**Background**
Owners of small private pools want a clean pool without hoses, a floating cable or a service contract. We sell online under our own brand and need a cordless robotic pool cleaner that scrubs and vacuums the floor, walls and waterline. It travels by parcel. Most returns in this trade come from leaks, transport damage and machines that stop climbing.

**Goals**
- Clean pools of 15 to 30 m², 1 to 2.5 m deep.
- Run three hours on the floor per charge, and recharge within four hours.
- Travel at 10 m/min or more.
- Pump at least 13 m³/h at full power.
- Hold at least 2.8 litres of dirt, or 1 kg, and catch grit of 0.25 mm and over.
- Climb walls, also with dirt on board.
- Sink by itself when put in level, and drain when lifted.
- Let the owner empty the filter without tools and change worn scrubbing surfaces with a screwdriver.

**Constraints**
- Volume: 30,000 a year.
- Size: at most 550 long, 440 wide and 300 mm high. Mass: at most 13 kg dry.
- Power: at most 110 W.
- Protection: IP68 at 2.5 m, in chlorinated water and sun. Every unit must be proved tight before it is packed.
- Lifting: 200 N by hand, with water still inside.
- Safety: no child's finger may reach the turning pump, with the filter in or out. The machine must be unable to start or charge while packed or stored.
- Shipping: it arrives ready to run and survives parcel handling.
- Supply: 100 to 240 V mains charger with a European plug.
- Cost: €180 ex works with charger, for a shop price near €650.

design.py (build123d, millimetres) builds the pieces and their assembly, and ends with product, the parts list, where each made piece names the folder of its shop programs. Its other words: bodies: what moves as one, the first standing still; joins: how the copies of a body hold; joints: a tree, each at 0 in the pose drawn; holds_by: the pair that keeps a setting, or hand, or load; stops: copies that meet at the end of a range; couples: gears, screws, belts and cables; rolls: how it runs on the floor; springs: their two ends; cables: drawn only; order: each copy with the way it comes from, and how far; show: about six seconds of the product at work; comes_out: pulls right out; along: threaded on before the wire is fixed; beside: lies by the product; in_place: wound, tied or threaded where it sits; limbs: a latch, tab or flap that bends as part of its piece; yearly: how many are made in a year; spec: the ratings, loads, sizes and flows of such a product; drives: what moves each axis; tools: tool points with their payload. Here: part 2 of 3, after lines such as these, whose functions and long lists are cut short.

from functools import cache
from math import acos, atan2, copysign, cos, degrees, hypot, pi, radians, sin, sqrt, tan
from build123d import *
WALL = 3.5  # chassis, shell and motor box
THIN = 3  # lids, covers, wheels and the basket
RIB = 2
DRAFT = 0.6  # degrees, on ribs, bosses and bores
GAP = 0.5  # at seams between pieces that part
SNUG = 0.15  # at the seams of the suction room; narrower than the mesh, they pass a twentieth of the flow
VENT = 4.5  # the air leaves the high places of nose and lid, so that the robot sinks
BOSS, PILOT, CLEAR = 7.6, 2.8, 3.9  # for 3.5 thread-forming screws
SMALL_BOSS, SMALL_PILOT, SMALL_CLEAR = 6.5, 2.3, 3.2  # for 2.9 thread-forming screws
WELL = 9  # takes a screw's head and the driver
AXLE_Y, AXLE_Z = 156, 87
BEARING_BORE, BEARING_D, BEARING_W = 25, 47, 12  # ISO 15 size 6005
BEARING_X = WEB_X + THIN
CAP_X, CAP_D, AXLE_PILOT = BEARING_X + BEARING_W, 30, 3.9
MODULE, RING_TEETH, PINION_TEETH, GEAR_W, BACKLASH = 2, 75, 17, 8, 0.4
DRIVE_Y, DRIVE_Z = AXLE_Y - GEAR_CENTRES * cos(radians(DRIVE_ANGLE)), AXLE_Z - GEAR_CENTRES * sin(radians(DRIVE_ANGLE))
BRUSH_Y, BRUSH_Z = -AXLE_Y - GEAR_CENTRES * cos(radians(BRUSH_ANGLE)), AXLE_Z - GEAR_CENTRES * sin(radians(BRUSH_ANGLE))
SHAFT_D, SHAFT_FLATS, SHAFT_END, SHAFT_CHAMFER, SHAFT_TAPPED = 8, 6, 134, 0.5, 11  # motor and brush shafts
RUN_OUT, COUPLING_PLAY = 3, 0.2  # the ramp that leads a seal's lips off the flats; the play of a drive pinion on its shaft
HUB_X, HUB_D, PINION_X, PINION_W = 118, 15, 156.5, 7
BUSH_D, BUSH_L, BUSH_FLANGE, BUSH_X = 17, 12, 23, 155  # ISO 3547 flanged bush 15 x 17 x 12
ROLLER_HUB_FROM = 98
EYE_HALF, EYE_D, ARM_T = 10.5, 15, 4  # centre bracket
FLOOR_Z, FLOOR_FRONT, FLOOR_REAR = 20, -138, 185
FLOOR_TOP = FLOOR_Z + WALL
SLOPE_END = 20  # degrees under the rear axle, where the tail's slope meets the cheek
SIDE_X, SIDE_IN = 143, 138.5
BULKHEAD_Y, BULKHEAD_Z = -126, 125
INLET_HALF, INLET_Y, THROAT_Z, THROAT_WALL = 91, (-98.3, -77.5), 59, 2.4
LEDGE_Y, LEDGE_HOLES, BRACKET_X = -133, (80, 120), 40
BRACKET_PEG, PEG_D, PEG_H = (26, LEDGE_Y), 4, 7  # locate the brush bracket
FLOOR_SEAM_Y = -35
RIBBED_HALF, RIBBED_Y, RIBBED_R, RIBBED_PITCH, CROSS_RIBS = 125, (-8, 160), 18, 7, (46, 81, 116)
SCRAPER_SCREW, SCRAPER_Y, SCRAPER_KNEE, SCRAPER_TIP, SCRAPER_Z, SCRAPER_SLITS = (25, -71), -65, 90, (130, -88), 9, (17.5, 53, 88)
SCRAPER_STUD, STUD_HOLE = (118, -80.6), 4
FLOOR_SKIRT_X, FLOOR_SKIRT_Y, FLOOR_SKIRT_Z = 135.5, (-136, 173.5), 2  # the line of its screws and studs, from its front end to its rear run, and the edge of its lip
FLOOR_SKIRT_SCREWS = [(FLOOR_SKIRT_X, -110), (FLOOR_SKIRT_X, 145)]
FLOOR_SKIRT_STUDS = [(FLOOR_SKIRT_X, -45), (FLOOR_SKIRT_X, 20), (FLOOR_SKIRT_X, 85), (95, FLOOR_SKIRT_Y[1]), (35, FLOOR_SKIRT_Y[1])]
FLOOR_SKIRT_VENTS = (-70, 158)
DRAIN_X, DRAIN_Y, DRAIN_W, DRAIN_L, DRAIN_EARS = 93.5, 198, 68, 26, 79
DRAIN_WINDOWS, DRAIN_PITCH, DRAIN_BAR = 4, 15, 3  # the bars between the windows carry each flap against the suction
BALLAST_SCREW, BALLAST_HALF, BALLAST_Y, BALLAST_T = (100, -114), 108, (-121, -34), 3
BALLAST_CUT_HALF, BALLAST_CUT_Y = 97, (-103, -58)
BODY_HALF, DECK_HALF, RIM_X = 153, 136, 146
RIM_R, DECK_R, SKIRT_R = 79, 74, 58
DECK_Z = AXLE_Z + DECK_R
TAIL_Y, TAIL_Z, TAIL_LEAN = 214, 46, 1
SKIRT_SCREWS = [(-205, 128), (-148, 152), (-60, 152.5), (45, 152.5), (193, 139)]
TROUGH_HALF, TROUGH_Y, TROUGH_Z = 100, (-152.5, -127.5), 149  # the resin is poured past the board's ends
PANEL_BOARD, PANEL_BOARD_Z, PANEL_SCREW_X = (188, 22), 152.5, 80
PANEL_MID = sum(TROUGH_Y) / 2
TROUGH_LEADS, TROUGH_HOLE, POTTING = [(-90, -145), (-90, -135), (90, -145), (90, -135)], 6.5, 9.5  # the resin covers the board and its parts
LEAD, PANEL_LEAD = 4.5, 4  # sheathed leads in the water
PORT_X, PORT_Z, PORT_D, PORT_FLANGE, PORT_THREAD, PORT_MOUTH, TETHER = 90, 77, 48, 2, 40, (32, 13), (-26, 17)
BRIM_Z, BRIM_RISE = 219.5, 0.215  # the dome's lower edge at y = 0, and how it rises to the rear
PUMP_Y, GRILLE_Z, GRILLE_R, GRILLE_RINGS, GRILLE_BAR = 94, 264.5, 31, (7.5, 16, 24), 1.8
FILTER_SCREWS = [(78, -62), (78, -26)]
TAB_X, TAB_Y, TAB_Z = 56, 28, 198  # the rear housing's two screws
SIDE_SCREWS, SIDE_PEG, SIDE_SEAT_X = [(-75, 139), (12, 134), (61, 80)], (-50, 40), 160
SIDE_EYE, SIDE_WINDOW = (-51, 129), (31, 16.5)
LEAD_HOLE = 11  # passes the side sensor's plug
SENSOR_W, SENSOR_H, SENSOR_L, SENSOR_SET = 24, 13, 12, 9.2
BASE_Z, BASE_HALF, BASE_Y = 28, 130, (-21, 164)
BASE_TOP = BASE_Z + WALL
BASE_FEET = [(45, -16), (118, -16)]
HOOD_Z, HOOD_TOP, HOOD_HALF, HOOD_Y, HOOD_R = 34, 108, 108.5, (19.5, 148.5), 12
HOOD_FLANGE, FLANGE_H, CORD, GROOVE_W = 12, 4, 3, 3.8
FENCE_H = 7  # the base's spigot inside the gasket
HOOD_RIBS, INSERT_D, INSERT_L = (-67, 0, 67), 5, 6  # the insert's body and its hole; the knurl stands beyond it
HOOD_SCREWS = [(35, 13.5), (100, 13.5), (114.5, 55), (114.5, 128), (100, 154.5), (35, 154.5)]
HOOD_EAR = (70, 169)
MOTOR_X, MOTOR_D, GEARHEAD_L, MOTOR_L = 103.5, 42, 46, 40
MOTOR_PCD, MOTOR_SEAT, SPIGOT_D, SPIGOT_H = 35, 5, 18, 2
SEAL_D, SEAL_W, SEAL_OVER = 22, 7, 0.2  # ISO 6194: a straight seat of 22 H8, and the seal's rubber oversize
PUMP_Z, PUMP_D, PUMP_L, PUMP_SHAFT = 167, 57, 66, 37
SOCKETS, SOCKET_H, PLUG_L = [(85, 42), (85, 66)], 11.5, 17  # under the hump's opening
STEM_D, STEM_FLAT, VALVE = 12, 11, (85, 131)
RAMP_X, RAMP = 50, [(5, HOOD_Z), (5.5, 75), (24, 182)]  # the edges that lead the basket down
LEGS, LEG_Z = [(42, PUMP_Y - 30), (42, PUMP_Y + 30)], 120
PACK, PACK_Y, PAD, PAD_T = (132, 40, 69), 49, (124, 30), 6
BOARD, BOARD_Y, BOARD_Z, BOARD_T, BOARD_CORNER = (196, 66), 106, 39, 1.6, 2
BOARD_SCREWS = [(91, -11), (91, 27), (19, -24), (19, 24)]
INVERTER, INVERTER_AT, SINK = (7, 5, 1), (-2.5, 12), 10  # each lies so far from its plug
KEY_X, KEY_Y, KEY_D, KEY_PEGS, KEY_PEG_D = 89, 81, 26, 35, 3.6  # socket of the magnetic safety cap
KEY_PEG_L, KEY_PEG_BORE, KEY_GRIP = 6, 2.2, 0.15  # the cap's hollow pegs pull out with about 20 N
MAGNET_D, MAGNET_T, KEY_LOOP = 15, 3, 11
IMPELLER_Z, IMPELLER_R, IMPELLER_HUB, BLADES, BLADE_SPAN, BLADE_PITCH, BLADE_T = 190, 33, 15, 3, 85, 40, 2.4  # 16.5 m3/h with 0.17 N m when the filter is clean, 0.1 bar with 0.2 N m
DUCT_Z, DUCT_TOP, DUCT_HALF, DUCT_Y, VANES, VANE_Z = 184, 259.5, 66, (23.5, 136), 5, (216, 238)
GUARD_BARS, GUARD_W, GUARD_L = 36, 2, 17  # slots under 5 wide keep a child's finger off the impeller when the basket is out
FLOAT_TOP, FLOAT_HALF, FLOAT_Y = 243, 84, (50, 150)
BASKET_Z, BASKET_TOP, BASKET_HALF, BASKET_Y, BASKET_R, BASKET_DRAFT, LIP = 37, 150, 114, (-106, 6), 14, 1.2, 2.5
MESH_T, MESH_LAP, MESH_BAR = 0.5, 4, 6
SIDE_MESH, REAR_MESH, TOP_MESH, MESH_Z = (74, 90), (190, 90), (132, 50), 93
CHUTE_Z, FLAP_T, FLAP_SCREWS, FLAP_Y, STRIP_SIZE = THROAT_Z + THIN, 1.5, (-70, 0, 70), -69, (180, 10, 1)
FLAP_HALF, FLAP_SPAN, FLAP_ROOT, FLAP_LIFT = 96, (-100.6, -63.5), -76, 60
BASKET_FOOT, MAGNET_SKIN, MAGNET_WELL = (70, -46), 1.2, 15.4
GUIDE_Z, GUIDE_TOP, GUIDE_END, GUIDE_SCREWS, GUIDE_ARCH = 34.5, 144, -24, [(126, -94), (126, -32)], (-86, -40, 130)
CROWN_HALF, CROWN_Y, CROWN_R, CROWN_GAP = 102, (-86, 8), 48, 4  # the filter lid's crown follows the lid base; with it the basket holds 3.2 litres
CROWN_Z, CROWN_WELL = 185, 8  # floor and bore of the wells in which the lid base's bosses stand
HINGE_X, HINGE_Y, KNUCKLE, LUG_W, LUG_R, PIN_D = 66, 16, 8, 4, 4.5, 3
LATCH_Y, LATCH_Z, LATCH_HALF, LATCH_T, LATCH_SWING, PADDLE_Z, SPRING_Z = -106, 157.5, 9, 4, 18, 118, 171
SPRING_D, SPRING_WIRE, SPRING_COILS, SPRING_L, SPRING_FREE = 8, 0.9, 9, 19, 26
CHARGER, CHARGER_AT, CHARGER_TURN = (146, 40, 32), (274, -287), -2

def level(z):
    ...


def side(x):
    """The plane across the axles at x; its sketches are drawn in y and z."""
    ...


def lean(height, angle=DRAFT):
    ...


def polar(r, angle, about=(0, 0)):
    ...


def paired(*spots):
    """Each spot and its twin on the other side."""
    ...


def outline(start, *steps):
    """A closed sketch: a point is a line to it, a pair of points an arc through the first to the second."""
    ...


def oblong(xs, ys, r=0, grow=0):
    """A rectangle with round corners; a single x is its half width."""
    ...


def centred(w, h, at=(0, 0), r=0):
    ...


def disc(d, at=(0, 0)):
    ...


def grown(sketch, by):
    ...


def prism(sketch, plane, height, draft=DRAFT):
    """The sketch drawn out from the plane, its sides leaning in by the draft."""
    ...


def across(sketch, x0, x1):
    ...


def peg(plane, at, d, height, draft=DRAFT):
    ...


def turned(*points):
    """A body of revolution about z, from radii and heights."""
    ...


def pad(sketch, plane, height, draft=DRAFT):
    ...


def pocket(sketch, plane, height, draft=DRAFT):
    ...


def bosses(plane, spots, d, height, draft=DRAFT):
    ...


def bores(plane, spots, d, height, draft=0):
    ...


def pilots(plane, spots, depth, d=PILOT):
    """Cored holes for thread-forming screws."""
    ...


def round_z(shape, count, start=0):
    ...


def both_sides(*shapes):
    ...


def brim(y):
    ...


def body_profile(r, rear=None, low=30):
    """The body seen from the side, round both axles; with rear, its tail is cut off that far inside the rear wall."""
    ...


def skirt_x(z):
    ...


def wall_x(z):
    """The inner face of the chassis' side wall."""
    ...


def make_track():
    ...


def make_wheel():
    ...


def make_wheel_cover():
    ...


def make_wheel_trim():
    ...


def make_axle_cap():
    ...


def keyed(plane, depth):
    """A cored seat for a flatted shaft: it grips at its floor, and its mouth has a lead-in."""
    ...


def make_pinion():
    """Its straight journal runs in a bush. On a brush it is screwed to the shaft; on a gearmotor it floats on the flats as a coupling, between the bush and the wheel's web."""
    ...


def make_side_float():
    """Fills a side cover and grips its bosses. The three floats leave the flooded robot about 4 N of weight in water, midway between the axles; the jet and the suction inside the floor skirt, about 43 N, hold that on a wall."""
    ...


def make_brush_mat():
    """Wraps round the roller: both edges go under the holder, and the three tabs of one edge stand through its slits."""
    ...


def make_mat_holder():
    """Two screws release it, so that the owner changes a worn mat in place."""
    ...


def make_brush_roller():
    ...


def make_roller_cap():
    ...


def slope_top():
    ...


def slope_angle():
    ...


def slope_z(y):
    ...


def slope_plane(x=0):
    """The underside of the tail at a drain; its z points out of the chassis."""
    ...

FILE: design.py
def lower_outline():
    """The chassis seen from the side, up to the axles."""
    front, back = (-AXLE_Y, AXLE_Z), (AXLE_Y, AXLE_Z)
    toe = (-AXLE_Y - sqrt(RIM_R**2 - (AXLE_Z - FLOOR_Z) ** 2), FLOOR_Z)
    return outline(polar(RIM_R, 180, front), (polar(RIM_R, 210, front), toe), (FLOOR_REAR, FLOOR_Z), slope_top(), (polar(RIM_R, -SLOPE_END / 2, back), polar(RIM_R, 0, back)))


def upper_outline():
    return body_profile(DECK_R - WALL - GAP, WALL + GAP, AXLE_Z - 20)


def drain_screws():
    return paired((DRAIN_X - DRAIN_EARS / 2, DRAIN_Y), (DRAIN_X + DRAIN_EARS / 2, DRAIN_Y))


def basket_half(z):
    return BASKET_HALF - lean(BASKET_TOP - z, BASKET_DRAFT)


def chassis_side():
    """What stands on the right wall outside: its flange, both stub axles, the seats of two bushes and the screw bosses."""
    axles, shafts, wall = [(AXLE_Y, AXLE_Z), (-AXLE_Y, AXLE_Z)], [(DRIVE_Y, DRIVE_Z), (BRUSH_Y, BRUSH_Z)], side(SIDE_X)
    r = BEARING_BORE / 2
    with BuildPart() as stub:
        add(turned((r - THIN - 0.2, SIDE_X), (r + 0.9, SIDE_X), (r + 0.6, BEARING_X - 0.5), (r, BEARING_X - 0.5), (r - 0.12, CAP_X - 0.8), (r - 0.7, CAP_X), (r - THIN + 0.2, CAP_X)))
        gusset = outline((r - 1, SIDE_X), (42, SIDE_X), (42, SIDE_X + 4), (26, SIDE_X + 8), (r + 3, BEARING_X), (r - 1, BEARING_X))
        add(round_z(prism(oblong(50, (-1.2, 1.2)), level(SIDE_X), BEARING_X - SIDE_X) & prism(gusset, Plane.XZ.offset(-3), 6, 0), 6, 0))
        bosses(level(SIDE_X), [(0, 0)], 9.8, CAP_X - SIDE_X)
    with BuildPart() as fittings:
        inside_skirt = prism(oblong(skirt_x(0) - WALL - 0.04, (-300, 300)), level(0), 170)  # the screws draw the skirt onto the flange
        add([across(lower_outline(), SIDE_X, BODY_HALF), across(upper_outline(), SIDE_X, BODY_HALF) & inside_skirt])
        pocket(grown(lower_outline(), -THIN), side(BODY_HALF), SIDE_X - BODY_HALF)
        pocket(grown(upper_outline(), -THIN), side(BODY_HALF), SIDE_X - BODY_HALF)
        add([Plane((0, *at), (0, 0, 1), (1, 0, 0)) * stub.part for at in axles])
        bosses(wall, shafts, BUSH_D + 2 * THIN, BUSH_X - SIDE_X)
        bosses(wall, SIDE_SCREWS, BOSS + 0.4, SIDE_SEAT_X - SIDE_X)
        bosses(wall, [SIDE_PEG], BOSS + 0.8, SIDE_SEAT_X - SIDE_X)
        for y, z in SKIRT_SCREWS:
            bosses(wall, [(y, z)], BOSS, skirt_x(z) - WALL - 0.04 - SIDE_X)
    with BuildPart() as holes:
        bosses(side(CAP_X), axles, AXLE_PILOT, SIDE_IN - 1 - CAP_X)
        bosses(side(BUSH_X), shafts, BUSH_D - 0.06, SIDE_IN - 1 - BUSH_X, 0)
        bosses(side(BUSH_X), shafts, BUSH_D + 1, -0.5, 45)
        bosses(side(SIDE_SEAT_X), SIDE_SCREWS, PILOT, SIDE_X - SIDE_SEAT_X)
        bosses(side(SIDE_SEAT_X), [SIDE_PEG], 4.2, SIDE_X - SIDE_SEAT_X)
        bosses(side(BODY_HALF), SKIRT_SCREWS, PILOT, SIDE_IN - BODY_HALF)
        bosses(wall, [SIDE_EYE], LEAD_HOLE, SIDE_IN - SIDE_X)
    return fittings.solids(), holes.solids()


def chassis_room():
    return prism(oblong(wall_x(190), (-270, 270)), level(190), -190)


def make_chassis():
    floor, under = level(FLOOR_TOP), level(FLOOR_Z)
    inside = WALL / sin(radians(slope_angle()))
    end = FLOOR_REAR + (TAIL_Z - FLOOR_Z) / lean(1, slope_angle())
    tub = outline((-260, 0), (FLOOR_FRONT, 0), (FLOOR_FRONT, FLOOR_TOP), (FLOOR_REAR - inside + WALL / lean(1, slope_angle()), FLOOR_TOP), (end - inside, TAIL_Z), (end, TAIL_Z), (end, 0), (260, 0), (260, 200), (-260, 200))
    fittings, holes = chassis_side()
    with BuildPart() as chassis:
        add([across(lower_outline(), -SIDE_X, SIDE_X), across(upper_outline(), -SIDE_X, SIDE_X)])
        add(across(tub, -150, 150) & chassis_room(), mode=Mode.SUBTRACT)
        pad(oblong(SIDE_X - 0.5, (BULKHEAD_Y - 2.15, BULKHEAD_Y + 2.15)), floor, BULKHEAD_Z - FLOOR_TOP)  # parts the brush bay from the suction room
        pad(oblong(INLET_HALF, INLET_Y, 6, THROAT_WALL), floor, THROAT_Z - 2 - FLOOR_TOP)
        pad(oblong(INLET_HALF, INLET_Y, 6, THROAT_WALL - lean(THROAT_Z - 2 - FLOOR_TOP)), level(THROAT_Z - 2), 2, 27)  # leads the basket on, whose chute then sits on this rim
        bosses(floor, paired(BRACKET_PEG), PEG_D, PEG_H - 1)
        bosses(floor.offset(PEG_H - 1), paired(BRACKET_PEG), PEG_D - 2 * lean(PEG_H - 1), 1, 30)
        pad(oblong(RIBBED_HALF, RIBBED_Y, RIBBED_R, GAP + THIN), floor, BASE_Z - FLOOR_TOP)  # seat of the motor box
        bosses(floor, paired(SCRAPER_SCREW, *FLOOR_SKIRT_SCREWS), BOSS, 11)
        add([prism(centred(4, 4, (x, y - 3.5)), floor, 10) for x, y in paired(SCRAPER_SCREW)])
        bosses(floor, paired(HOOD_EAR), BOSS, HOOD_Z - FLOOR_TOP)
        bosses(floor, paired(*GUIDE_SCREWS), BOSS, GUIDE_Z - FLOOR_TOP)
        for at in drain_screws():
            add(peg(level(drain_seat()), at, BOSS, 16) & across(grown(lower_outline(), -1), -150, 150))
        add(both_sides(*fittings))
        add(both_sides(*holes), mode=Mode.SUBTRACT)
        pocket(oblong(INLET_HALF, INLET_Y, 6), under, THROAT_Z - FLOOR_Z)
        pocket(oblong(RIBBED_HALF, RIBBED_Y, RIBBED_R, SNUG + lean(BASE_Z - FLOOR_Z)), under, BASE_Z - FLOOR_Z)  # locates the box
        pocket(oblong(SIDE_IN - 1, (FLOOR_SEAM_Y - 0.6, FLOOR_SEAM_Y + 0.6)), under, 0.5, 10)
        bores(under, paired(*[(x, LEDGE_Y) for x in LEDGE_HOLES]), 6, WALL)
        bores(under, paired((BRACKET_X, LEDGE_Y), *BASE_FEET), CLEAR, WALL)
        bores(under, paired(BALLAST_SCREW), 4.5, WALL)
        bores(under, paired(SCRAPER_STUD, *FLOOR_SKIRT_STUDS), STUD_HOLE, WALL)
        pilots(under, paired(SCRAPER_SCREW, *FLOOR_SKIRT_SCREWS), 12.5)
        pilots(level(HOOD_Z), paired(HOOD_EAR), FLOOR_TOP - HOOD_Z)
        pilots(level(GUIDE_Z), paired(*GUIDE_SCREWS), FLOOR_TOP - GUIDE_Z)
        pilots(level(drain_seat()), drain_screws(), 14)
        for at in paired(*[(DRAIN_X + (k - (DRAIN_WINDOWS - 1) / 2) * DRAIN_PITCH, DRAIN_Y) for k in range(DRAIN_WINDOWS)]):
            pocket(centred(DRAIN_PITCH - DRAIN_BAR, DRAIN_L - 9, at, 4), under, 30, 0)
    return chassis.part


def make_ballast():
    """Trims the robot in water, and is the keeper of the basket's magnets."""
    with BuildPart() as plate:
        with BuildSketch():
            add(oblong(BALLAST_HALF, BALLAST_Y, 8))
            add(oblong(BALLAST_CUT_HALF, BALLAST_CUT_Y, 4), mode=Mode.SUBTRACT)
        extrude(amount=BALLAST_T)
        bores(level(0), paired(BALLAST_SCREW), 4, BALLAST_T)  # M4
    return plate.part


def stud(d, grip):
    """A soft stud that is pulled through a hole in a wall; it stands on z = 0."""
    return turned((0, 0), (d / 2, 0), (d / 2, grip), (d / 2 + 0.5, grip + 0.3), (d / 2 - 0.6, grip + 3), (0, grip + 3))


def make_scraper():
    (x, y), knee = SCRAPER_TIP, SCRAPER_KNEE

    def chevron(front, rear):
        right = [(knee, SCRAPER_Y + front), (x, y + front), (x, y + rear), (knee, SCRAPER_Y + rear)]
        return outline(*right, *[(-a, b) for a, b in reversed(right)])

    with BuildPart() as scraper:
        pad(chevron(-3, 4), level(FLOOR_Z), -THIN, 0)
        pad(oblong(SCRAPER_SCREW[0] + 7, (SCRAPER_SCREW[1] - 5, SCRAPER_Y), 3), level(FLOOR_Z), -THIN, 0)
        pad(chevron(1, 4), level(FLOOR_Z), SCRAPER_Z - FLOOR_Z, 2)
        for at in paired(*[(slit, SCRAPER_Y + 2) for slit in SCRAPER_SLITS]):
            pocket(centred(1.5, 8, at), level(SCRAPER_Z), 7, 0)
        bores(level(FLOOR_Z), paired(SCRAPER_SCREW), CLEAR, -THIN)
        with Locations(*[(x, y, FLOOR_Z) for x, y in paired(SCRAPER_STUD)]):
            add(stud(STUD_HOLE, WALL))
    return scraper.part


def make_floor_skirt():
    """Spreads the suction over the whole underside, so that the robot can climb with a full basket; notches at its top let the air out."""
    x, (front, rear) = FLOOR_SKIRT_X, FLOOR_SKIRT_Y

    def horseshoe(inner, outer):
        right = [(x + inner, rear + inner), (x + inner, front), (x + outer, front), (x + outer, rear + outer)]
        return outline(*right, *[(-a, b) for a, b in reversed(right)])

    with BuildPart() as skirt:
        pad(horseshoe(-4.7, 8), level(FLOOR_Z), -THIN, 0)
        pad(horseshoe(5, 8), level(FLOOR_Z), FLOOR_SKIRT_Z - FLOOR_Z, 2)
        for at in paired(*[(x + 1.65, y) for y in FLOOR_SKIRT_VENTS]):
            pocket(centred(16, 8, at), level(FLOOR_Z), -VENT, 0)
        bores(level(FLOOR_Z), paired(*FLOOR_SKIRT_SCREWS), CLEAR, -THIN)
        with Locations(*[(a, b, FLOOR_Z) for a, b in paired(*FLOOR_SKIRT_STUDS)]):
            add(stud(STUD_HOLE, WALL))
    return skirt.part


def drain_seat():
    return slope_z(DRAIN_Y) - 5


def make_drain_flap():
    ears = paired((DRAIN_EARS / 2, DRAIN_Y))
    with BuildPart() as flap:
        pad(centred(DRAIN_W, DRAIN_L / cos(radians(slope_angle())) - 2, r=9), slope_plane(), 1.5, 0)
        pad(centred(DRAIN_EARS, 9), slope_plane(), 1.5, 0)
        bosses(level(drain_seat()), ears, 8.5, 12, 0)
        pocket(centred(120, 60), slope_plane(), -20, 0)
        bores(level(drain_seat()), ears, CLEAR, 14)
    return flap.part


def make_brush_bracket():
    axis, foot = (BRUSH_Y, BRUSH_Z), level(FLOOR_TOP)
    front, rear = LEDGE_Y - 4.5, LEDGE_Y + 4.4
    arm = outline((rear, FLOOR_TOP), (front - 6, FLOOR_TOP), (BRUSH_Y, BRUSH_Z - 6), (BRUSH_Y, BRUSH_Z + 6), (rear, BRUSH_Z + 6))
    with BuildPart() as bracket:
        pad(oblong(BRACKET_X + 4.5, (front, rear), 3), foot, THIN)
        pad(oblong(BRACKET_X - 2, (LEDGE_Y - 1, LEDGE_Y + 1)), foot, 11)
        bosses(foot, paired((BRACKET_X, LEDGE_Y), BRACKET_PEG), BOSS, 12.5)
        add(across(arm, -5, 5) & prism(oblong(ARM_T / 2 - 0.1, (-230, rear)), foot, 40))
        add(peg(side(-EYE_HALF), axis, EYE_D, 2 * EYE_HALF, 0))
        for way in (1, -1):
            bores(side(0), [axis], SHAFT_D + 0.2, way * EYE_HALF, -DRAFT)
            bores(side(way * EYE_HALF), [axis], SHAFT_D + 1.6, -way * 0.5, 45)
        pilots(foot, paired((BRACKET_X, LEDGE_Y)), 10.5)
        pilots(foot, paired(BRACKET_PEG), 10.5, PEG_D + SNUG)
    return bracket.part


def flatted_shaft(start, end, flat_from, run_out=0, play=0):
    """A shaft with two flats that run out over a ramp. Its outer end has an M4 hole or, with play, is a coupling and so much smaller."""
    r, flat, c = SHAFT_D / 2, (SHAFT_FLATS - play) / 2, SHAFT_CHAMFER
    with BuildPart() as shaft:
        add(turned((0, start), (r - c, start), (r, start + c), *([(r, flat_from - run_out), (r - play / 2, flat_from)] if play else []), (r - play / 2, end - c), (r - play / 2 - c, end), (0, end)))
        cut = outline((flat, end), (flat, flat_from), (r, flat_from - run_out), (SHAFT_D, flat_from - run_out), (SHAFT_D, end))
        add(both_sides(prism(cut, Plane.XZ.offset(-SHAFT_D), 2 * SHAFT_D, 0)), mode=Mode.SUBTRACT)
        if not play:
            floor = end - SHAFT_TAPPED
            add(turned((0, end), (2, end), (2, floor), (1.65, floor), (1.65, floor - 2), (0, floor - 3)), mode=Mode.SUBTRACT)
    return shaft.part


def make_brush_shaft():
    return flatted_shaft(GAP, SHAFT_END, ROLLER_HUB_FROM)


def make_port_plug():
    """Shuts the charging socket; z points out of the rear wall."""
    (w, h), flange = PORT_MOUTH, PORT_FLANGE
    with BuildPart() as plug:
        pad(centred(w + 13, h + 4, r=3), level(flange), THIN, 3)
        pad(centred(w + 0.9, h + 0.9, r=2.4), level(flange), -5, 1)
        pad(centred(w + 0.6, h + 0.6, r=2.3), level(flange - 5), -1, 30)
        pocket(centred(w - 4, h - 4, r=1), level(flange - 6), 6, 2)
        with BuildSketch(level(flange)):
            with BuildLine():
                Line((-w / 2, 4), TETHER)
            trace(line_width=6)
            with Locations(TETHER):
                Circle(3.5)
        extrude(amount=1.5)
        bosses(level(flange), [TETHER], 7, -flange, 0)
        add(Pos(*TETHER) * Rot(180, 0, 0) * stud(STUD_HOLE, WALL))
        tab = outline((-17, flange + 1), (17, flange + 1), ((0, flange + 18), (-17, flange + 1)))
        add(prism(tab, Plane.XZ.offset(-1.5), 3, 0))
        for r in (8, 13):  # grip ribs
            add(prism((disc(2 * r + 1.5, (0, flange + 1)) - disc(2 * r - 1.5, (0, flange + 1))) & tab, Plane.XZ.offset(-2), 4, 0))
    return plug.part


def make_safety_cap():
    """Hangs under the motor box; its top is z = 0."""
    deep, span, r = BASE_Z - FLOOR_Z, KEY_PEGS / 2 + 2.5, KEY_D / 2 - 0.15
    loop = outline((-span, -deep), ((0, -deep - KEY_LOOP), (span, -deep)), (r - 3, -deep), ((0, 4 - deep - KEY_LOOP), (3 - r, -deep)))
    with BuildPart() as cap:
        add(turned((0, -deep - 0.3), (r, -deep), (r - 0.1, 0), (0, 0)))
        bores(level(0), [(0, 0)], KEY_D - 4.6, RIB - deep, DRAFT)
        bosses(level(RIB - deep), [(0, 0)], MAGNET_D + 3.2, deep - RIB)
        bores(level(0), [(0, 0)], MAGNET_D - 0.4, -MAGNET_T - 0.3)
        bores(level(0), [(0, 0)], MAGNET_D - 3, RIB - deep)
        add(prism(loop, Plane.XZ.offset(-2), 4, 0))
        pegs, tips = paired((KEY_PEGS / 2, 0)), level(KEY_PEG_L - deep)
        bosses(level(-deep), pegs, KEY_PEG_D + KEY_GRIP, KEY_PEG_L)
        bores(tips, pegs, KEY_PEG_BORE, -KEY_PEG_L, DRAFT)
    return cap.part


# ---------------------------------------------------------------- motor box and pump


def hood_line(grow=0):
    """The hood's outer wall at its flange."""
    return oblong(HOOD_HALF, HOOD_Y, HOOD_R, grow)


def motor_screws(about=(0, 0)):
    return [polar(MOTOR_PCD / 2, 45 + 90 * k, about) for k in range(4)]


def board_screws():
    return [(x, BOARD_Y + y) for x, y in paired(*BOARD_SCREWS)]


def make_motor_base():
    top, under, deep = level(BASE_TOP), level(BASE_Z), FLOOR_Z - BASE_Z
    key, pegs = (KEY_X, KEY_Y), [(KEY_X + way * KEY_PEGS / 2, KEY_Y) for way in (1, -1)]
    count = int(RIBBED_HALF / RIBBED_PITCH)
    with BuildPart() as ribs:
        bars = [oblong((k * RIBBED_PITCH - 1, k * RIBBED_PITCH + 1), (RIBBED_Y[0] - 1, RIBBED_Y[1] + 1)) for k in range(-count, count + 1)]
        bars += [oblong(RIBBED_HALF + 1, (y - 1, y + 1)) for y in CROSS_RIBS]
        rim = prism(oblong(RIBBED_HALF, RIBBED_Y, RIBBED_R), under, deep) - prism(oblong(RIBBED_HALF, RIBBED_Y, RIBBED_R, -RIB), level(FLOOR_Z), -deep)
        field = prism(oblong(RIBBED_HALF, RIBBED_Y, RIBBED_R, -1), under, deep, 0)
        add([rim, *(prism(bar, under, deep + 1) & field for bar in bars), peg(under, key, KEY_D + 4, deep),
             *(peg(under, at, 7.6, deep) for at in pegs), *(peg(under, at, INSERT_D + 4, -THIN) for at in paired(*HOOD_SCREWS))])
    with BuildPart() as base:
        pad(oblong(BASE_HALF, BASE_Y, 8), under, WALL)
        pad(hood_line(GROOVE_W / 2 + RIB - WALL / 2), top, HOOD_Z - BASE_TOP)  # gasket groove
        pad(hood_line(-GROOVE_W / 2 - WALL / 2), level(HOOD_Z), FENCE_H - 2, 1)  # spigot: it locates the hood and keeps the leads off the gasket
        pad(hood_line(-GROOVE_W / 2 - WALL / 2 - lean(FENCE_H - 2, 1)), level(HOOD_Z + FENCE_H - 2), 2, 25)
        pocket(hood_line(-GROOVE_W / 2 - RIB - WALL / 2), level(HOOD_Z + FENCE_H), BASE_TOP - HOOD_Z - FENCE_H)
        pocket(hood_line(GROOVE_W / 2 - WALL / 2) - hood_line(-GROOVE_W / 2 - WALL / 2), level(HOOD_Z), BASE_TOP - HOOD_Z, 0)
        bosses(top, paired(*HOOD_SCREWS), INSERT_D + 4, HOOD_Z - BASE_TOP)
        bosses(under, paired(*BASE_FEET), BOSS, FLOOR_TOP - BASE_Z)
        bosses(top, paired(*BASE_FEET), BOSS, 4)
        pilots(level(FLOOR_TOP), paired(*BASE_FEET), 10.3)
        pad(centred(PACK[0] + 0.8 + 2 * RIB, PACK[1] + 0.8 + 2 * RIB, (0, PACK_Y), 4), top, 12)  # battery tray
        pocket(centred(PACK[0] + 0.8, PACK[1] + 0.8, (0, PACK_Y), 2), level(BASE_TOP + 12), -12)
        bosses(top, board_screws(), SMALL_BOSS, BOARD_Z - BASE_TOP)
        pilots(level(BOARD_Z), board_screws(), -8.6, SMALL_PILOT)
        add(ribs.part)  # the ribbed panel that shows under the robot
        sockets = [peg(level(FLOOR_Z), key, KEY_D, -deep), *(peg(level(FLOOR_Z), at, d, high, draft) for at in pegs for d, high, draft in ((KEY_PEG_D, -deep, DRAFT), (KEY_PEG_D + 0.8, 0.8, 30)))]
        add([*sockets, *(peg(level(HOOD_Z), at, INSERT_D, -INSERT_L - 1, 0) for at in paired(*HOOD_SCREWS))], mode=Mode.SUBTRACT)
    return base.part


def make_box_gasket():
    with BuildPart() as gasket:
        with BuildLine() as path:
            add(hood_line(-WALL / 2).outer_wire())
        with BuildSketch(Plane((0, HOOD_Y[0] + WALL / 2, 0), (0, 1, 0), (1, 0, 0))):
            Circle(CORD / 2)
        sweep(path=path.wire())
    return gasket.part


def hood_room():
    return prism(hood_line(-WALL), level(HOOD_Z), HOOD_TOP - WALL - HOOD_Z, 1)


def stem(play=0.0):
    """The section of a socket's stem; its flat clocks the key."""
    return disc(STEM_D + play) & oblong((-STEM_D, STEM_FLAT - STEM_D / 2 + play / 2), (-STEM_D, STEM_D))


def make_motor_hood():
    axis, pump, roof, foot = (DRIVE_Y, DRIVE_Z), (0, PUMP_Y), HOOD_TOP - WALL, level(HOOD_Z)
    mouth, tower, middle = SPIGOT_H + SEAL_W + 0.6, PUMP_D + 5, sum(HOOD_Y) / 2
    with BuildPart() as hood:
        pad(hood_line(), foot, HOOD_TOP - HOOD_Z, 1)
        pad(hood_line(HOOD_FLANGE), foot, FLANGE_H)
        for x, y in paired(HOOD_EAR):
            pad(oblong((x - 7, x + 7), (HOOD_Y[1], y + 5), 4), foot, FLANGE_H)
        add([prism(centred(2.8, 200, (x, middle)), foot, 66) & prism(hood_line(HOOD_FLANGE - 2), foot, 66, 10) for x in HOOD_RIBS])
        ramp = outline(*RAMP, (RAMP[-1][0] + 5, RAMP[-1][1]), (HOOD_Y[0] + 30, HOOD_TOP), (HOOD_Y[0] + 30, HOOD_Z))
        add(both_sides(across(ramp, RAMP_X - 3, RAMP_X + 3) & prism(centred(4.2, 200, (RAMP_X, 0)), foot, 150, 0.55)))
        bosses(level(HOOD_TOP), [pump], tower + 2 * WALL, PUMP_Z + WALL - HOOD_TOP, 1)
        add(prism(centred(200, 2.6, pump), level(HOOD_TOP), 30) & peg(level(HOOD_TOP), pump, 190, 30, 64))
        bosses(level(PUMP_Z), [pump], SEAL_D + 5, mouth)
        bosses(level(HOOD_TOP), paired(*LEGS), BOSS, LEG_Z - HOOD_TOP)
        for way in (1, -1):
            bosses(side(way * (MOTOR_X + RIB)), [axis], MOTOR_PCD + 8, way * (MOTOR_SEAT - RIB), 5)
            bosses(side(way * (MOTOR_X + RIB)), [axis], SEAL_D + 5, way * (mouth - RIB))
        lands = [prism(centred(4, 5.6, (way * (MOTOR_X + 2), y)), level(DRIVE_Z - MOTOR_PCD / 2 + 1), 60, 0) for way in (1, -1) for y, _ in motor_screws(axis)[:2]]
        add(hood_room() - lands, mode=Mode.SUBTRACT)  # the lands stand square for the gearmotors
        bores(level(roof), [pump], tower, PUMP_Z - roof, 1)
        for face, at, way, thick in [(side(MOTOR_X), axis, 1, MOTOR_SEAT), (side(-MOTOR_X), axis, -1, MOTOR_SEAT), (level(PUMP_Z), pump, 1, WALL)]:
            bores(face, [at], SPIGOT_D + 0.06, way * SPIGOT_H)
            bores(face.offset(way * SPIGOT_H), [at], SEAL_D, way * (mouth - SPIGOT_H))  # the water presses the seal onto this shoulder
            bores(face.offset(way * mouth), [at], SEAL_D + 0.7, -way * 0.7, 30)
            bores(face, motor_screws(at), 3.3, way * thick, -DRAFT)
        for at in (*paired(*SOCKETS), VALVE):
            pocket(Pos(*at) * stem(0.2), level(roof), WALL)
        pilots(level(LEG_Z), paired(*LEGS), HOOD_TOP - LEG_Z)
        bores(foot, paired(*HOOD_SCREWS), 4.5, FLANGE_H)
        bores(foot, paired(HOOD_EAR), CLEAR, FLANGE_H)
    return hood.part


def make_battery_pad():
    with BuildPart() as cushion:
        with BuildSketch():
            RectangleRounded(*PAD, 4)
        extrude(amount=PAD_T)
    return cushion.part


def circuit_board(size, screws):
    with BuildPart() as board:
        with BuildSketch():
            RectangleRounded(*size, BOARD_CORNER)
            with Locations(*screws):
                Circle(SMALL_CLEAR / 2, mode=Mode.SUBTRACT)
        extrude(amount=BOARD_T)
    return board.part


def make_main_board():
    return circuit_board(BOARD, paired(*BOARD_SCREWS))


def make_panel_board():
    return circuit_board(PANEL_BOARD, paired((PANEL_SCREW_X, 0)))


def blade(low, high, inner=6, outer=IMPELLER_R, spread=0):
    """A helical sheet between two heights over the blade's middle surface; it lifts water when it turns clockwise seen from above."""
    sections = []
    for k in range(5):
        angle = -spread + (BLADE_SPAN + 2 * spread) * k / 4
        z = BLADE_T / 2 + BLADE_PITCH * angle / 360
        sections.append((Plane.XZ * oblong((inner, outer), (z + low, z + high))).outer_wire().rotate(Axis.Z, angle))
    return Solid.make_loft(sections)


def make_impeller():
    top = PUMP_Z + PUMP_SHAFT - IMPELLER_Z
    with BuildPart() as impeller:
        add(turned((0, -1), (IMPELLER_HUB / 2, -1), (IMPELLER_HUB / 2 - lean(top + 3), top + 2), (IMPELLER_HUB / 2 - 1, top + THIN), (0, top + THIN)))
        add(round_z(blade(-BLADE_T / 2, BLADE_T / 2), BLADES))
        keyed(level(-1), top + 1)
        bores(level(top), [(0, 0)], 4.3, THIN)
    return impeller.part


def make_impeller_cover():
    deck, ring, neck, (low, high) = DUCT_Z + THIN, IMPELLER_R + 1, GRILLE_R - 1, VANE_Z
    duct = turned((ring + 3, DUCT_Z), (ring + 0.3, DUCT_Z + 4), (ring, low - 6), (neck, high), (neck + 0.4, DUCT_TOP), (neck + THIN - 0.1, DUCT_TOP), (neck + THIN + 0.2, high),
                  (ring + THIN, low - 6), (ring + THIN + 0.3, deck), (ring + 5, deck), (ring + 5, DUCT_Z))
    vane = prism(oblong((8.5, 40), (-1.2, 1.2)), level(high), low - high) & turned((0, low), (ring + 0.5, low), (neck + 1.5, high), (0, high))
    with BuildPart() as cover:
        pad(oblong(DUCT_HALF, DUCT_Y, 8) & outline((-70, 0), (70, 0), (70, 110), (44, 140), (-44, 140), (-70, 110)), level(DUCT_Z), THIN, 0)
        bores(level(DUCT_Z), [(0, PUMP_Y)], 2 * ring + 8, THIN)
        with Locations((0, PUMP_Y)):
            add(duct)
            add([*round_z(vane, VANES, 90), turned((7.9, low), (9.7, low), (10, high), (7.6, high))])  # flow deflector
            add(round_z(prism(centred(3.2, GUARD_W, (ring + 5.5, 0)), level(DUCT_Z), -GUARD_L), GUARD_BARS))
        bosses(level(DUCT_Z), paired(*LEGS), WELL + 5.5, LEG_Z - DUCT_Z)
        bores(level(deck), paired(*LEGS), WELL + 0.6, LEG_Z + THIN - deck, DRAFT)
        bores(level(LEG_Z), paired(*LEGS), CLEAR, THIN)
        bosses(level(deck), paired((TAB_X, TAB_Y)), BOSS, TAB_Z - deck)
        pilots(level(TAB_Z), paired((TAB_X, TAB_Y)), deck - TAB_Z - 0.5)
    return cover.part


def make_float():
    front, rear = FLOAT_Y
    right = [(FLOAT_HALF - 6, front), (FLOAT_HALF, front + 6), (FLOAT_HALF - 6, 95)]
    with BuildPart() as block:
        pad(outline(*right, ((54, 130), (0, rear)), ((-54, 130), (6 - FLOAT_HALF, 95)), *[(-x, y) for x, y in right[1::-1]]), level(DUCT_Z + THIN), FLOAT_TOP - DUCT_Z - THIN, 1.5)
        bores(level(DUCT_Z + THIN), [(0, PUMP_Y)], 2 * IMPELLER_R + 8.6, FLOAT_TOP - DUCT_Z - THIN, 1.5)
    return block.part


# ---------------------------------------------------------------- basket


def basket_line(grow=0):
    return oblong(BASKET_HALF, BASKET_Y, BASKET_R, grow)


def mesh_planes():
    """The inner faces of the right, left and rear walls, at the middle of their mesh; z points out of the basket."""
    c, s = cos(radians(BASKET_DRAFT)), sin(radians(BASKET_DRAFT))
    inset = BASKET_HALF - basket_half(MESH_Z) + THIN
    return [*(Plane((way * (BASKET_HALF - inset), sum(BASKET_Y) / 2, MESH_Z), (0, way, 0), (way * c, 0, -s)) for way in (1, -1)), Plane((0, BASKET_Y[1] - inset, MESH_Z), (-1, 0, 0), (0, c, -s))]


def top_mesh_plane():
    """The underside of the crown's roof, which rises to the rear as the brim does."""
    y = sum(CROWN_Y) / 2
    return Plane((0, y, brim(y) - THIN - CROWN_GAP), (1, 0, 0), (0, -BRIM_RISE, 1)).offset(-THIN)


def mesh(size):
    with BuildPart() as cloth:
        with BuildSketch():
            RectangleRounded(size[0] + 2 * MESH_LAP, size[1] + 2 * MESH_LAP, 2)
        extrude(amount=MESH_T)
    return cloth.part


def make_side_mesh():
    return mesh(SIDE_MESH)


def make_rear_mesh():
    return mesh(REAR_MESH)


def make_top_mesh():
    return mesh(TOP_MESH)


def mesh_windows(plane, size, columns, rows, past=1):
    """The windows between the bars that carry a mesh panel, cut so far past both faces of a wall on that plane."""
    w, h = (size[0] + MESH_BAR) / columns, (size[1] + MESH_BAR) / rows
    spots = [((i - (columns - 1) / 2) * w, (j - (rows - 1) / 2) * h) for i in range(columns) for j in range(rows)]
    add([prism(centred(w - MESH_BAR, h - MESH_BAR, at, 3), plane.offset(THIN + past), -THIN - 2 * past, 3) for at in spots], mode=Mode.SUBTRACT)


def magnet_seat():
    return FLOOR_TOP + BALLAST_T + MAGNET_SKIN


def make_basket():
    floor, top, front = BASKET_Z + THIN, level(BASKET_TOP), BASKET_Y[0]
    chute, hinge = oblong(INLET_HALF, INLET_Y, 6, THROAT_WALL + 0.4), (HINGE_Y, BASKET_TOP)
    with BuildPart() as room:
        pad(basket_line(-THIN), top, floor - BASKET_TOP, BASKET_DRAFT)
        pocket(oblong(INLET_HALF, INLET_Y, 6, THROAT_WALL + THIN + 0.2), level(floor), CHUTE_Z - floor)
        bores(level(floor), [(x, FLAP_Y) for x in FLAP_SCREWS], SMALL_BOSS + 0.5, CHUTE_Z - floor, DRAFT)
    with BuildPart() as basket:
        pad(basket_line(), top, BASKET_Z - BASKET_TOP, BASKET_DRAFT)
        pad(basket_line(LIP), top, -THIN, 0)
        for x in (-88, 88):  # guide ribs on the front wall
            add(across(outline((front + 1, BASKET_TOP - 1), (front - LIP, BASKET_TOP - 1), (front - 1, 80), (front + 2.4, 60)), x - 3, x + 3) & prism(centred(3, 30, (x, front)), top, -100, 0.55))
        bosses(level(BASKET_Z), paired(BASKET_FOOT), MAGNET_D + 5, FLOOR_TOP + BALLAST_T - BASKET_Z)
        add(room.part, mode=Mode.SUBTRACT)
        pocket(chute, level(BASKET_Z), CHUTE_Z - THIN - BASKET_Z)
        pocket(grown(chute, 1.1), level(BASKET_Z), 2.2, 30)
        pocket(oblong(INLET_HALF, (FLAP_SPAN[0] + THIN, FLAP_ROOT - 2), 6), level(CHUTE_Z), -THIN, 0)  # the flap shuts on this seat, and the throat's rim closes under it
        pilots(level(CHUTE_Z), [(x, FLAP_Y) for x in FLAP_SCREWS], -9, SMALL_PILOT)
        bores(level(floor), paired(BASKET_FOOT), MAGNET_WELL, magnet_seat() - floor, DRAFT)
        for plane, size, columns in zip(mesh_planes(), (SIDE_MESH, SIDE_MESH, REAR_MESH), (1, 1, 3)):
            mesh_windows(plane, size, columns, 2)
        for way in (1, -1):
            pad(oblong((BASKET_Y[1] - 1, HINGE_Y), (BASKET_TOP - LUG_W, BASKET_TOP)), side(way * HINGE_X), way * KNUCKLE, 0)
            bosses(side(way * HINGE_X), [hinge], 2 * LUG_R - 0.6, way * KNUCKLE, 0)
            bores(side(way * HINGE_X), [hinge], PIN_D - 0.06, way * KNUCKLE)
    return basket.part

def make_magnet_plug():
    """Welded into a foot of the basket, flush with its floor, it holds the magnet down and seals it in; its top is z = 0."""
    deep = magnet_seat() + MAGNET_T - BASKET_Z - THIN
    with BuildPart() as plug:
        bosses(level(0), [(0, 0)], MAGNET_WELL, deep)
        bores(level(deep), [(0, 0)], MAGNET_WELL - 2 * RIB, -deep - RIB, DRAFT)
    return plug.part


def guide_arches(reach):
    front, rear, top = GUIDE_ARCH
    return both_sides(prism(centred(reach, rear - front, (BASKET_HALF + 2.5, (front + rear) / 2)), level(GUIDE_Z), top - GUIDE_Z, 1))


def make_filter_bracket():
    """Guides the basket, and keeps the leads off it."""
    room, foot, high = oblong(BASKET_HALF + GAP, (BASKET_Y[0] - LIP - GAP, 60), BASKET_R), level(GUIDE_Z), GUIDE_TOP - GUIDE_Z
    (x, front), _ = GUIDE_SCREWS
    with BuildPart() as bracket:
        pad(grown(room, 4.4), foot, high)
        pad(oblong(x + 6, (front - 6, 0), 4), foot, THIN)
        for y in (front + 6.5, GUIDE_END - 14.5):  # buttresses
            add(prism(oblong(x + 5, (y - 1.4, y + 1.4)), foot, 70) & prism(oblong(x + 5, (-200, 100)), foot, 70, 12))
        pocket(room, foot, high, -DRAFT)
        pocket(oblong(200, (GUIDE_END, 120)), foot, high, -DRAFT)
        add(guide_arches(14), mode=Mode.SUBTRACT)  # the side meshes breathe through them
        pocket(centred(2 * LATCH_HALF + 12, 30, (0, BASKET_Y[0])), level(GUIDE_TOP), PADDLE_Z - 16 - GUIDE_TOP, 3)
        bores(foot, paired(*GUIDE_SCREWS), CLEAR, THIN)
    return bracket.part


def make_inlet_flap():
    with BuildPart() as flap:
        with BuildSketch():
            add(oblong(FLAP_HALF, FLAP_SPAN, 2))
            with Locations(*[(x, FLAP_Y) for x in FLAP_SCREWS]):
                Circle(SMALL_CLEAR / 2, mode=Mode.SUBTRACT)
        extrude(amount=FLAP_T)
    return flap.part


def make_flap_strip():
    length, width, thick = STRIP_SIZE
    with BuildPart() as strip:
        with BuildSketch():
            RectangleRounded(length, width, 2)
            with Locations(*[(x, 0) for x in FLAP_SCREWS]):
                Circle(SMALL_CLEAR / 2, mode=Mode.SUBTRACT)
        extrude(amount=thick)
    return strip.part


def spring_seat():
    return LATCH_Y + 1.5 + SPRING_L


def spring_plane():
    return Plane((0, spring_seat(), SPRING_Z), (1, 0, 0), (0, -1, 0))


def crown(z, inset, roof):
    """The crown from z up: its sides so far inside their outer face, its top so far above the roof's underside."""
    with BuildSketch() as plan:
        add(oblong(CROWN_HALF, CROWN_Y, 0, -inset))
        fillet(plan.vertices().group_by(Axis.Y)[-1], BASKET_R - inset)
        fillet(plan.vertices().group_by(Axis.Y)[0], CROWN_R - inset)
    return prism(plan.face(), level(z), 70, 1).split(top_mesh_plane().offset(roof), Keep.BOTTOM)


def make_filter_lid():
    flange, hinge, pivot = BASKET_TOP + THIN, (HINGE_Y, BASKET_TOP), (LATCH_Y, LATCH_Z)
    outside, screws = crown(flange, 0, THIN), paired(*FILTER_SCREWS)
    arm = outline((CROWN_Y[1] - 1, BASKET_TOP), (HINGE_Y, BASKET_TOP), (HINGE_Y, BASKET_TOP + LUG_R), (CROWN_Y[1] - 1, flange + 7))
    gusset = outline((LATCH_Y + 2, flange), (CROWN_Y[0] + 2, flange), (CROWN_Y[0] + 2, CROWN_Z - THIN), (LATCH_Y + 2, LATCH_Z + 2))
    with BuildPart() as lid:
        pad(basket_line(LIP), level(BASKET_TOP), THIN, 0)
        add(outside)
        add(crown(BASKET_TOP, THIN, 0), mode=Mode.SUBTRACT)
        mesh_windows(Plane(top_mesh_plane().origin), TOP_MESH, 3, 1, 7)
        pocket(centred(TOP_MESH[0] + 2 * MESH_LAP, TOP_MESH[1] + 2 * MESH_LAP, r=2), top_mesh_plane().offset(MESH_T), -1, -15)
        add([peg(level(CROWN_Z - THIN), at, CROWN_WELL + 2 * RIB, 30, -DRAFT) & outside for at in screws])
        bores(level(CROWN_Z), screws, CROWN_WELL, 30, -1)
        bores(level(CROWN_Z), screws, CLEAR, -THIN)
        for way in (1, -1):
            x = way * (HINGE_X + KNUCKLE + 0.3)
            add([across(arm, x, x + way * LUG_W), peg(side(x), hinge, 2 * LUG_R, way * LUG_W, 0)])
            bores(side(x), [hinge], PIN_D + 0.25, way * LUG_W)
            x = way * (LATCH_HALF + 0.3)
            add(across(outline((BASKET_Y[0] - LIP, flange), (LATCH_Y + 9, flange), polar(4, 30, pivot), (polar(4, 110, pivot), polar(4, 180, pivot)), (LATCH_Y - 4, flange)), x, x + way * LUG_W))
            add(across(gusset, x, x + way * LUG_W) & prism(centred(RIB + 0.4, 60, (x + way * LUG_W / 2, LATCH_Y)), level(flange), CROWN_Z - flange))  # takes the spring's thrust back to the pivot
            bores(side(x), [pivot], PIN_D - 0.06, way * LUG_W)
        pad(oblong(SPRING_D / 2 + 2.5, (spring_seat() - 2.5, spring_seat() + 1)), level(flange), SPRING_Z + SPRING_D - flange)  # the spring's socket
        bores(spring_plane(), [(0, 0)], SPRING_D + 0.4, 4, -3)
    return lid.part


def make_latch():
    pivot, back, hook = (LATCH_Y, LATCH_Z), BASKET_Y[0] - LIP, BASKET_TOP - THIN - 0.4
    reach = 9
    heel = LATCH_Z + (reach * sin(radians(LATCH_SWING)) - (LATCH_Z - BASKET_TOP - THIN)) / cos(radians(LATCH_SWING))  # meets the lid when the hook is free
    lever = outline((back, LATCH_Z - 2), (back, hook), (BASKET_Y[0] - 0.2, hook), (BASKET_Y[0] - 0.2, hook - 1), (back, hook - 5), (back - 6, PADDLE_Z + 10), (back - 6, PADDLE_Z - 12), (back - 6 - LATCH_T, PADDLE_Z - 12),
                    (back - 6 - LATCH_T, PADDLE_Z + 10.5), (back - LATCH_T, hook - 4), (back - LATCH_T, LATCH_Z - 2), (LATCH_Y - 1.5, LATCH_Z + 3.5), (LATCH_Y - 1.5, SPRING_Z + 4), (LATCH_Y + 1.5, SPRING_Z + 4),
                    (LATCH_Y + 1.5, LATCH_Z + 3.5), (LATCH_Y + 3.8, heel + LATCH_T), (LATCH_Y + reach, heel + THIN), (LATCH_Y + reach, heel), (LATCH_Y + 3, heel), (LATCH_Y + 1, LATCH_Z - 3.8), (back + 1, LATCH_Z - 3.8))
    face_on = Plane.XZ.offset(90)
    with BuildPart() as latch:
        for way in (1, -1):
            pad(lever, side(0), way * LATCH_HALF)
            bores(side(0), [pivot], PIN_D + 0.2, way * LATCH_HALF, -DRAFT)
        add(prism(oblong(LATCH_HALF + 1, (PADDLE_Z, 200)) + disc(2 * LATCH_HALF + 2, (0, PADDLE_Z)), face_on, 40, 0), mode=Mode.INTERSECT)
        bosses(Plane((0, LATCH_Y + 1.4, SPRING_Z), (1, 0, 0), (0, 1, 0)), [(0, 0)], SPRING_D - 2 * SPRING_WIRE - 0.9, 3, 10)
    return latch.part


def make_latch_spring():
    with BuildPart() as spring:
        with BuildSketch():
            Circle(SPRING_D / 2)
            Circle(SPRING_D / 2 - SPRING_WIRE, mode=Mode.SUBTRACT)
        extrude(amount=SPRING_L)
    return spring.part

# ---------------------------------------------------------------- bought parts


def pan_screw(d, length, tapping=True):
    """Cross-recessed pan head, ISO 7049 or ISO 7045; the head bears on z = 0."""
    head, high = (1.9 * d, 0.83 * d) if tapping else {3: (5.6, 2.4), 4: (8, 3.1)}[d]
    tip, point = (0.8 * d, 0.1 * d) if tapping else (0.12 * d, 0.38 * d)
    with BuildPart() as screw:
        add(turned((0, -length), (point, -length), (d / 2, tip - length), (d / 2, 0), (head / 2, 0), (head / 2, 0.5 * high), ((0.44 * head, 0.82 * high), (0.32 * head, high)), (0, high)))
        with BuildSketch(level(high)):
            Rectangle(0.5 * head, 0.2 * d)
            Rectangle(0.2 * d, 0.5 * head)
        extrude(amount=-0.55 * high, mode=Mode.SUBTRACT)
    return screw.part


def ring(bore, d, high, edge=0):
    with BuildPart() as part:
        with BuildSketch():
            Circle(d / 2)
            if bore:
                Circle(bore / 2, mode=Mode.SUBTRACT)
        extrude(amount=high)
        if edge:
            chamfer(part.edges().filter_by(GeomType.CIRCLE).filter_by(lambda e: e.radius > d / 2 - 0.01), edge)
    return part.part


def make_bush():
    with BuildPart() as bush:
        add(turned((HUB_D / 2, 1), (BUSH_FLANGE / 2, 1), (BUSH_FLANGE / 2, 0), (BUSH_D / 2, 0), (BUSH_D / 2, 1.5 - BUSH_L), (BUSH_D / 2 - 0.3, 1 - BUSH_L), (HUB_D / 2, 1 - BUSH_L)))
    return bush.part


def make_shaft_seal():
    """ISO 6194 seal with two lips and grease between them; the sprung one faces the water at +z."""
    r, h, w = SHAFT_D / 2, (SEAL_D + SEAL_OVER - SHAFT_D) / 2, SEAL_W
    case = [(0.93, 0), (1, 0.1), (1, 0.9), (0.93, 1), (0.76, 1), (0.72, 0.95), (0.72, 0.28)]
    lips = [(0.3, 0.28), (0.25, 0.42), (0.3, 0.56), (0.3, 0.76), (0.36, 0.8), (0.36, 0.88), (0.3, 0.95), (0.23, 0.95), (0, 0.72), (0.15, 0.4), (0.15, 0.28), (0, 0.1), (0, 0.04), (0.2, 0.12), (0.3, 0)]
    with BuildPart() as seal:
        add(turned(*[(r + a * h, b * w) for a, b in case], *[(r + a * w, b * w) for a, b in lips]))
    return seal.part


def motor_case(d, length, joints):
    """The face is z = 0, with a spigot and four M3 holes; the leads plug in at the far end."""
    with BuildPart() as case:
        add(ring(0, d, length, 0.6).moved(Pos(0, 0, -length)))
        for z in joints:
            add(ring(d - 0.8, d + 1, 0.6).moved(Pos(0, 0, -z)), mode=Mode.SUBTRACT)
        bosses(level(0), [(0, 0)], SPIGOT_D, SPIGOT_H, 0)
        bores(level(0), motor_screws(), 3, -8)
        bores(level(SPIGOT_H), [(0, 0)], SHAFT_D + 0.1, -SPIGOT_H - 16)
        pocket(centred(6, 20, (d / 4, 0)), level(-length), 4, 0)
    return case.part


def make_gearmotor():
    return motor_case(MOTOR_D, GEARHEAD_L + MOTOR_L, (9, GEARHEAD_L, GEARHEAD_L + MOTOR_L - 8))


def make_gearmotor_shaft():
    return flatted_shaft(-16, SHAFT_END - MOTOR_X, HUB_X - MOTOR_X, RUN_OUT, COUPLING_PLAY)


def make_pump_motor():
    return motor_case(PUMP_D, PUMP_L, (9, PUMP_L - 9))


def make_pump_shaft():
    return flatted_shaft(-16, PUMP_SHAFT, IMPELLER_Z - 1 - PUMP_Z, RUN_OUT)


def make_battery():
    """Fourteen 18650 cells stand in a sleeve, with the protection board on top."""
    (length, width, high), pitch = PACK, 18.8
    with BuildPart() as pack:
        with BuildSketch():
            with GridLocations(pitch, width - 19.2, 7, 2):
                Circle(9.6)
            Rectangle(6 * pitch, width - 8)
        extrude(amount=high - 3)
        pad(centred(length - 4, width - 4, r=6), level(high - 3), 3, 0)
    return pack.part


def make_inverter():
    with BuildPart() as chip:
        Box(*INVERTER, align=(Align.CENTER, Align.CENTER, Align.MIN))
    return chip.part


def make_heat_sink():
    with BuildPart() as sink:
        Box(SINK, SINK, SINK, align=(Align.CENTER, Align.CENTER, Align.MIN))
        with BuildSketch(level(SINK)):
            with GridLocations(2.25, 1, 4, 1):
                Rectangle(1.25, SINK)
        extrude(amount=2 - SINK, mode=Mode.SUBTRACT)
    return sink.part


def bulkhead_fitting(d, high):
    """A round body on a hexagon and a flatted M12 stem; the hexagon bears on z = 0."""
    with BuildPart() as fitting:
        pad(stem(), level(0), -8, 0)
        bosses(level(0), [(0, 0)], d, high, 0)
        with BuildSketch():
            RegularPolygon(7.5, 6, major_radius=False)
        extrude(amount=3.5)
    return fitting.part


def make_box_socket():
    """IEC 61076-2-104 M8 socket."""
    return bulkhead_fitting(8, SOCKET_H)


def make_relief_valve():
    return bulkhead_fitting(14, 9)


def make_lead_plug():
    """Seats on the socket's face at z = 0."""
    with BuildPart() as plug:
        add(turned((0, 0), (4, 0), (4, -7), (5, -7), (5, PLUG_L - 8), (3.2, PLUG_L), (0, PLUG_L)))
    return plug.part


def make_grommet(lead_d, hole, wall):
    """Its outer flange bears on z = 0."""
    bore, neck = lead_d / 2 - 0.1, hole / 2 + 0.1
    with BuildPart() as grommet:
        add(turned((bore, 1.5), (1.35 * neck, 1.5), (1.35 * neck, 0), (neck, 0), (neck, -wall), (neck + 0.6, -wall), (neck - 0.6, -wall - 2), (bore, -wall - 2)))
    return grommet.part


def make_potting():
    """Fills the panel's trough to above the board's parts; the grommets dam it and grip the leads."""
    floor, screws, board = level(TROUGH_Z), paired((PANEL_SCREW_X, PANEL_MID)), PANEL_BOARD_Z - TROUGH_Z
    with BuildPart() as resin:
        pad(oblong(TROUGH_HALF, TROUGH_Y, 3, -lean(DECK_Z - TROUGH_Z)), floor, POTTING, -DRAFT)
        pocket(centred(*PANEL_BOARD, (0, PANEL_MID), BOARD_CORNER), level(PANEL_BOARD_Z), BOARD_T, 0)
        bores(floor, screws, SMALL_BOSS, board, DRAFT)
        bores(level(PANEL_BOARD_Z + BOARD_T), screws, 5.6, 2.5)
        bores(floor, TROUGH_LEADS, TROUGH_HOLE + 1.4, 2, 15)
        bores(floor, TROUGH_LEADS, PANEL_LEAD, board)
    return resin.part


def nut(d, flats, high):
    with BuildPart() as part:
        with BuildSketch():
            RegularPolygon(flats / 2, 6, major_radius=False)
            Circle(d / 2, mode=Mode.SUBTRACT)
        extrude(amount=high)
    return part.part


def make_infrared_sensor():
    """Its window is z = 0."""
    with BuildPart() as sensor:
        pad(centred(SENSOR_W, SENSOR_H, r=1.2), level(0), -SENSOR_L, 0)
        bores(level(0), paired((5.5, 0)), 6, -0.3)
    return sensor.part


def make_water_sensor():
    with BuildPart() as sensor:
        pad(oblong(4.5, (-4.5, 10), 3), level(0), -THIN, 0)
        pad(oblong(8, (6, 18), 2), level(0), -12, 0)
        bosses(level(-12), paired((4, 12)), 3, -5, 0)
        bores(level(0), [(0, 0)], SMALL_CLEAR, -THIN)
    return sensor.part


def make_charging_socket():
    (w, h), face = PORT_MOUTH, level(PORT_FLANGE)
    with BuildPart() as socket:
        add(turned((0, PORT_FLANGE), (PORT_D / 2 - 1, PORT_FLANGE), (PORT_D / 2, 1), (PORT_D / 2, 0), (PORT_THREAD / 2, 0), (PORT_THREAD / 2, -18), (0, -18)))
        pocket(centred(w, h, r=2), face, -12, 0)
        pad(centred(1.5, h, (-1.5, 0)), face.offset(-12), 5.5, 0)  # off centre, so that the plug fits one way
        bosses(face.offset(-12), paired((8.5, 0)), 4, 5.5, 0)
    return socket.part


def make_charger():
    length, width, high = CHARGER
    with BuildPart() as charger:
        Box(length, width, high, align=(Align.CENTER, Align.CENTER, Align.MIN))
        fillet(charger.edges(), 2.5)
        for way in (1, -1):
            bosses(side(way * length / 2), [(0, high / 2)], 13, way * 14, 8)  # bend reliefs, with their grooves
            for x in (3, 6.5, 10):
                pocket(disc(15, (0, high / 2)) - disc(8.5, (0, high / 2)), side(way * (length / 2 + x)), way * 1.2, 0)
            pocket(centred(14, 14, (way * length / 2, -way * width / 2), 4), level(high), 4 - high, 0)
    return charger.part


def make_mains_plug():
    """CEE 7/7; its pins point to -z."""
    with BuildPart() as plug:
        add(turned((0, 0), (18.4, 0), (18.4, 17.5), (19.75, 17.5), (19.75, 21.5), (10, 38), (6.5, 40), (4.5, 62), (0, 62)))
        for way in (1, -1):
            pocket(centred(9, 8, (0, way * 19.2)), level(0), 17.5, 0)
        bosses(level(0), paired((9.5, 0)), 4.8, -19, 0)
    return plug.part


def make_charging_plug():
    with BuildPart() as plug:
        pad(centred(36, 16, r=4), level(0), 22, 0)
        pad(centred(PORT_MOUTH[0] - 0.4, PORT_MOUTH[1] - 0.4, r=2), level(0), -11.5, 0)
        bosses(level(22), [(0, 0)], 11, 18, 6)
        bores(level(-11.5), paired((8.5, 0)), 4, 8)
        pocket(centred(1.9, 16, (-1.5, 0)), level(-11.5), 6, 0)
    return plug.part

# ---------------------------------------------------------------- assembly

WAYS = (1, -1)  # right, left


def outward(way, y, z, turn=0, x=0):
    """Stands a round piece on an axis across the robot, its z outward and its x turned from upright."""
    return Plane((way * x, y, z), (0, 0, 1), (way, 0, 0)).location * Rot(0, 0, turn)


def in_mesh(way, y, z, axle):
    """How far a pinion at y, z is turned to mesh with the ring gear on that axle, with its flat, and so a brush's seam, underneath."""
    bearing = degrees(atan2(-way * (y - axle), z - AXLE_Z))
    turn, tooth = bearing * (1 - RING_TEETH / PINION_TEETH), 360 / PINION_TEETH
    return turn + round((180 - turn) / tooth) * tooth


def down(x, y, z):
    return Pos(x, y, z)


def up(x, y, z):
    return Pos(x, y, z) * Rot(180, 0, 0)


def tapped(d, pitch, spots, z0, z1):
    return [{"male": False, "d": d, "pitch": pitch, "from": [x, y, z0], "to": [x, y, z1]} for x, y in spots]


def screwed(d, pitch, z0, z1):
    return {"male": True, "d": d, "pitch": pitch, "from": [0, 0, z0], "to": [0, 0, z1]}


def copies(name, *numbers):
    """The names of the first so many copies, or of a run of them."""
    return [f"{name}-{k}" for k in range(numbers[0] if len(numbers) > 1 else 1, numbers[-1] + 1)]


WHEELS = [(way, y) for way in WAYS for y in (AXLE_Y, -AXLE_Y)]
PINIONS = [(way, y, z, in_mesh(way, y, z, axle)) for way in WAYS for y, z, axle in ((DRIVE_Y, DRIVE_Z, AXLE_Y), (BRUSH_Y, BRUSH_Z, -AXLE_Y))]
DRIVES, BRUSHES = PINIONS[::2], PINIONS[1::2]
SOCKET_SPOTS, CAP_OUT = paired(*SOCKETS), BASE_Z - FLOOR_Z + GAP

if __name__ == "__main__":
    wheel, wheel_cover, wheel_trim, axle_cap, track, pinion, bush = make_wheel(), make_wheel_cover(), make_wheel_trim(), make_axle_cap(), make_track(), make_pinion(), make_bush()
    inner_ring, outer_ring = ring(BEARING_BORE, 32, BEARING_W), ring(32.1, BEARING_D, BEARING_W, 0.3)
    mat, roller, roller_cap, brush_shaft = make_brush_mat(), make_brush_roller(), make_roller_cap(), make_brush_shaft()
    gearmotor, gearmotor_shaft, seal, side_float = make_gearmotor(), make_gearmotor_shaft(), make_shaft_seal(), make_side_float()
    box_socket, locknut, lead_plug = make_box_socket(), nut(STEM_D, 17, 5), make_lead_plug()
    grommet, panel_grommet, holder, magnet_plug = make_grommet(LEAD, LEAD_HOLE, 3.2), make_grommet(PANEL_LEAD, TROUGH_HOLE, WALL), make_mat_holder(), make_magnet_plug()
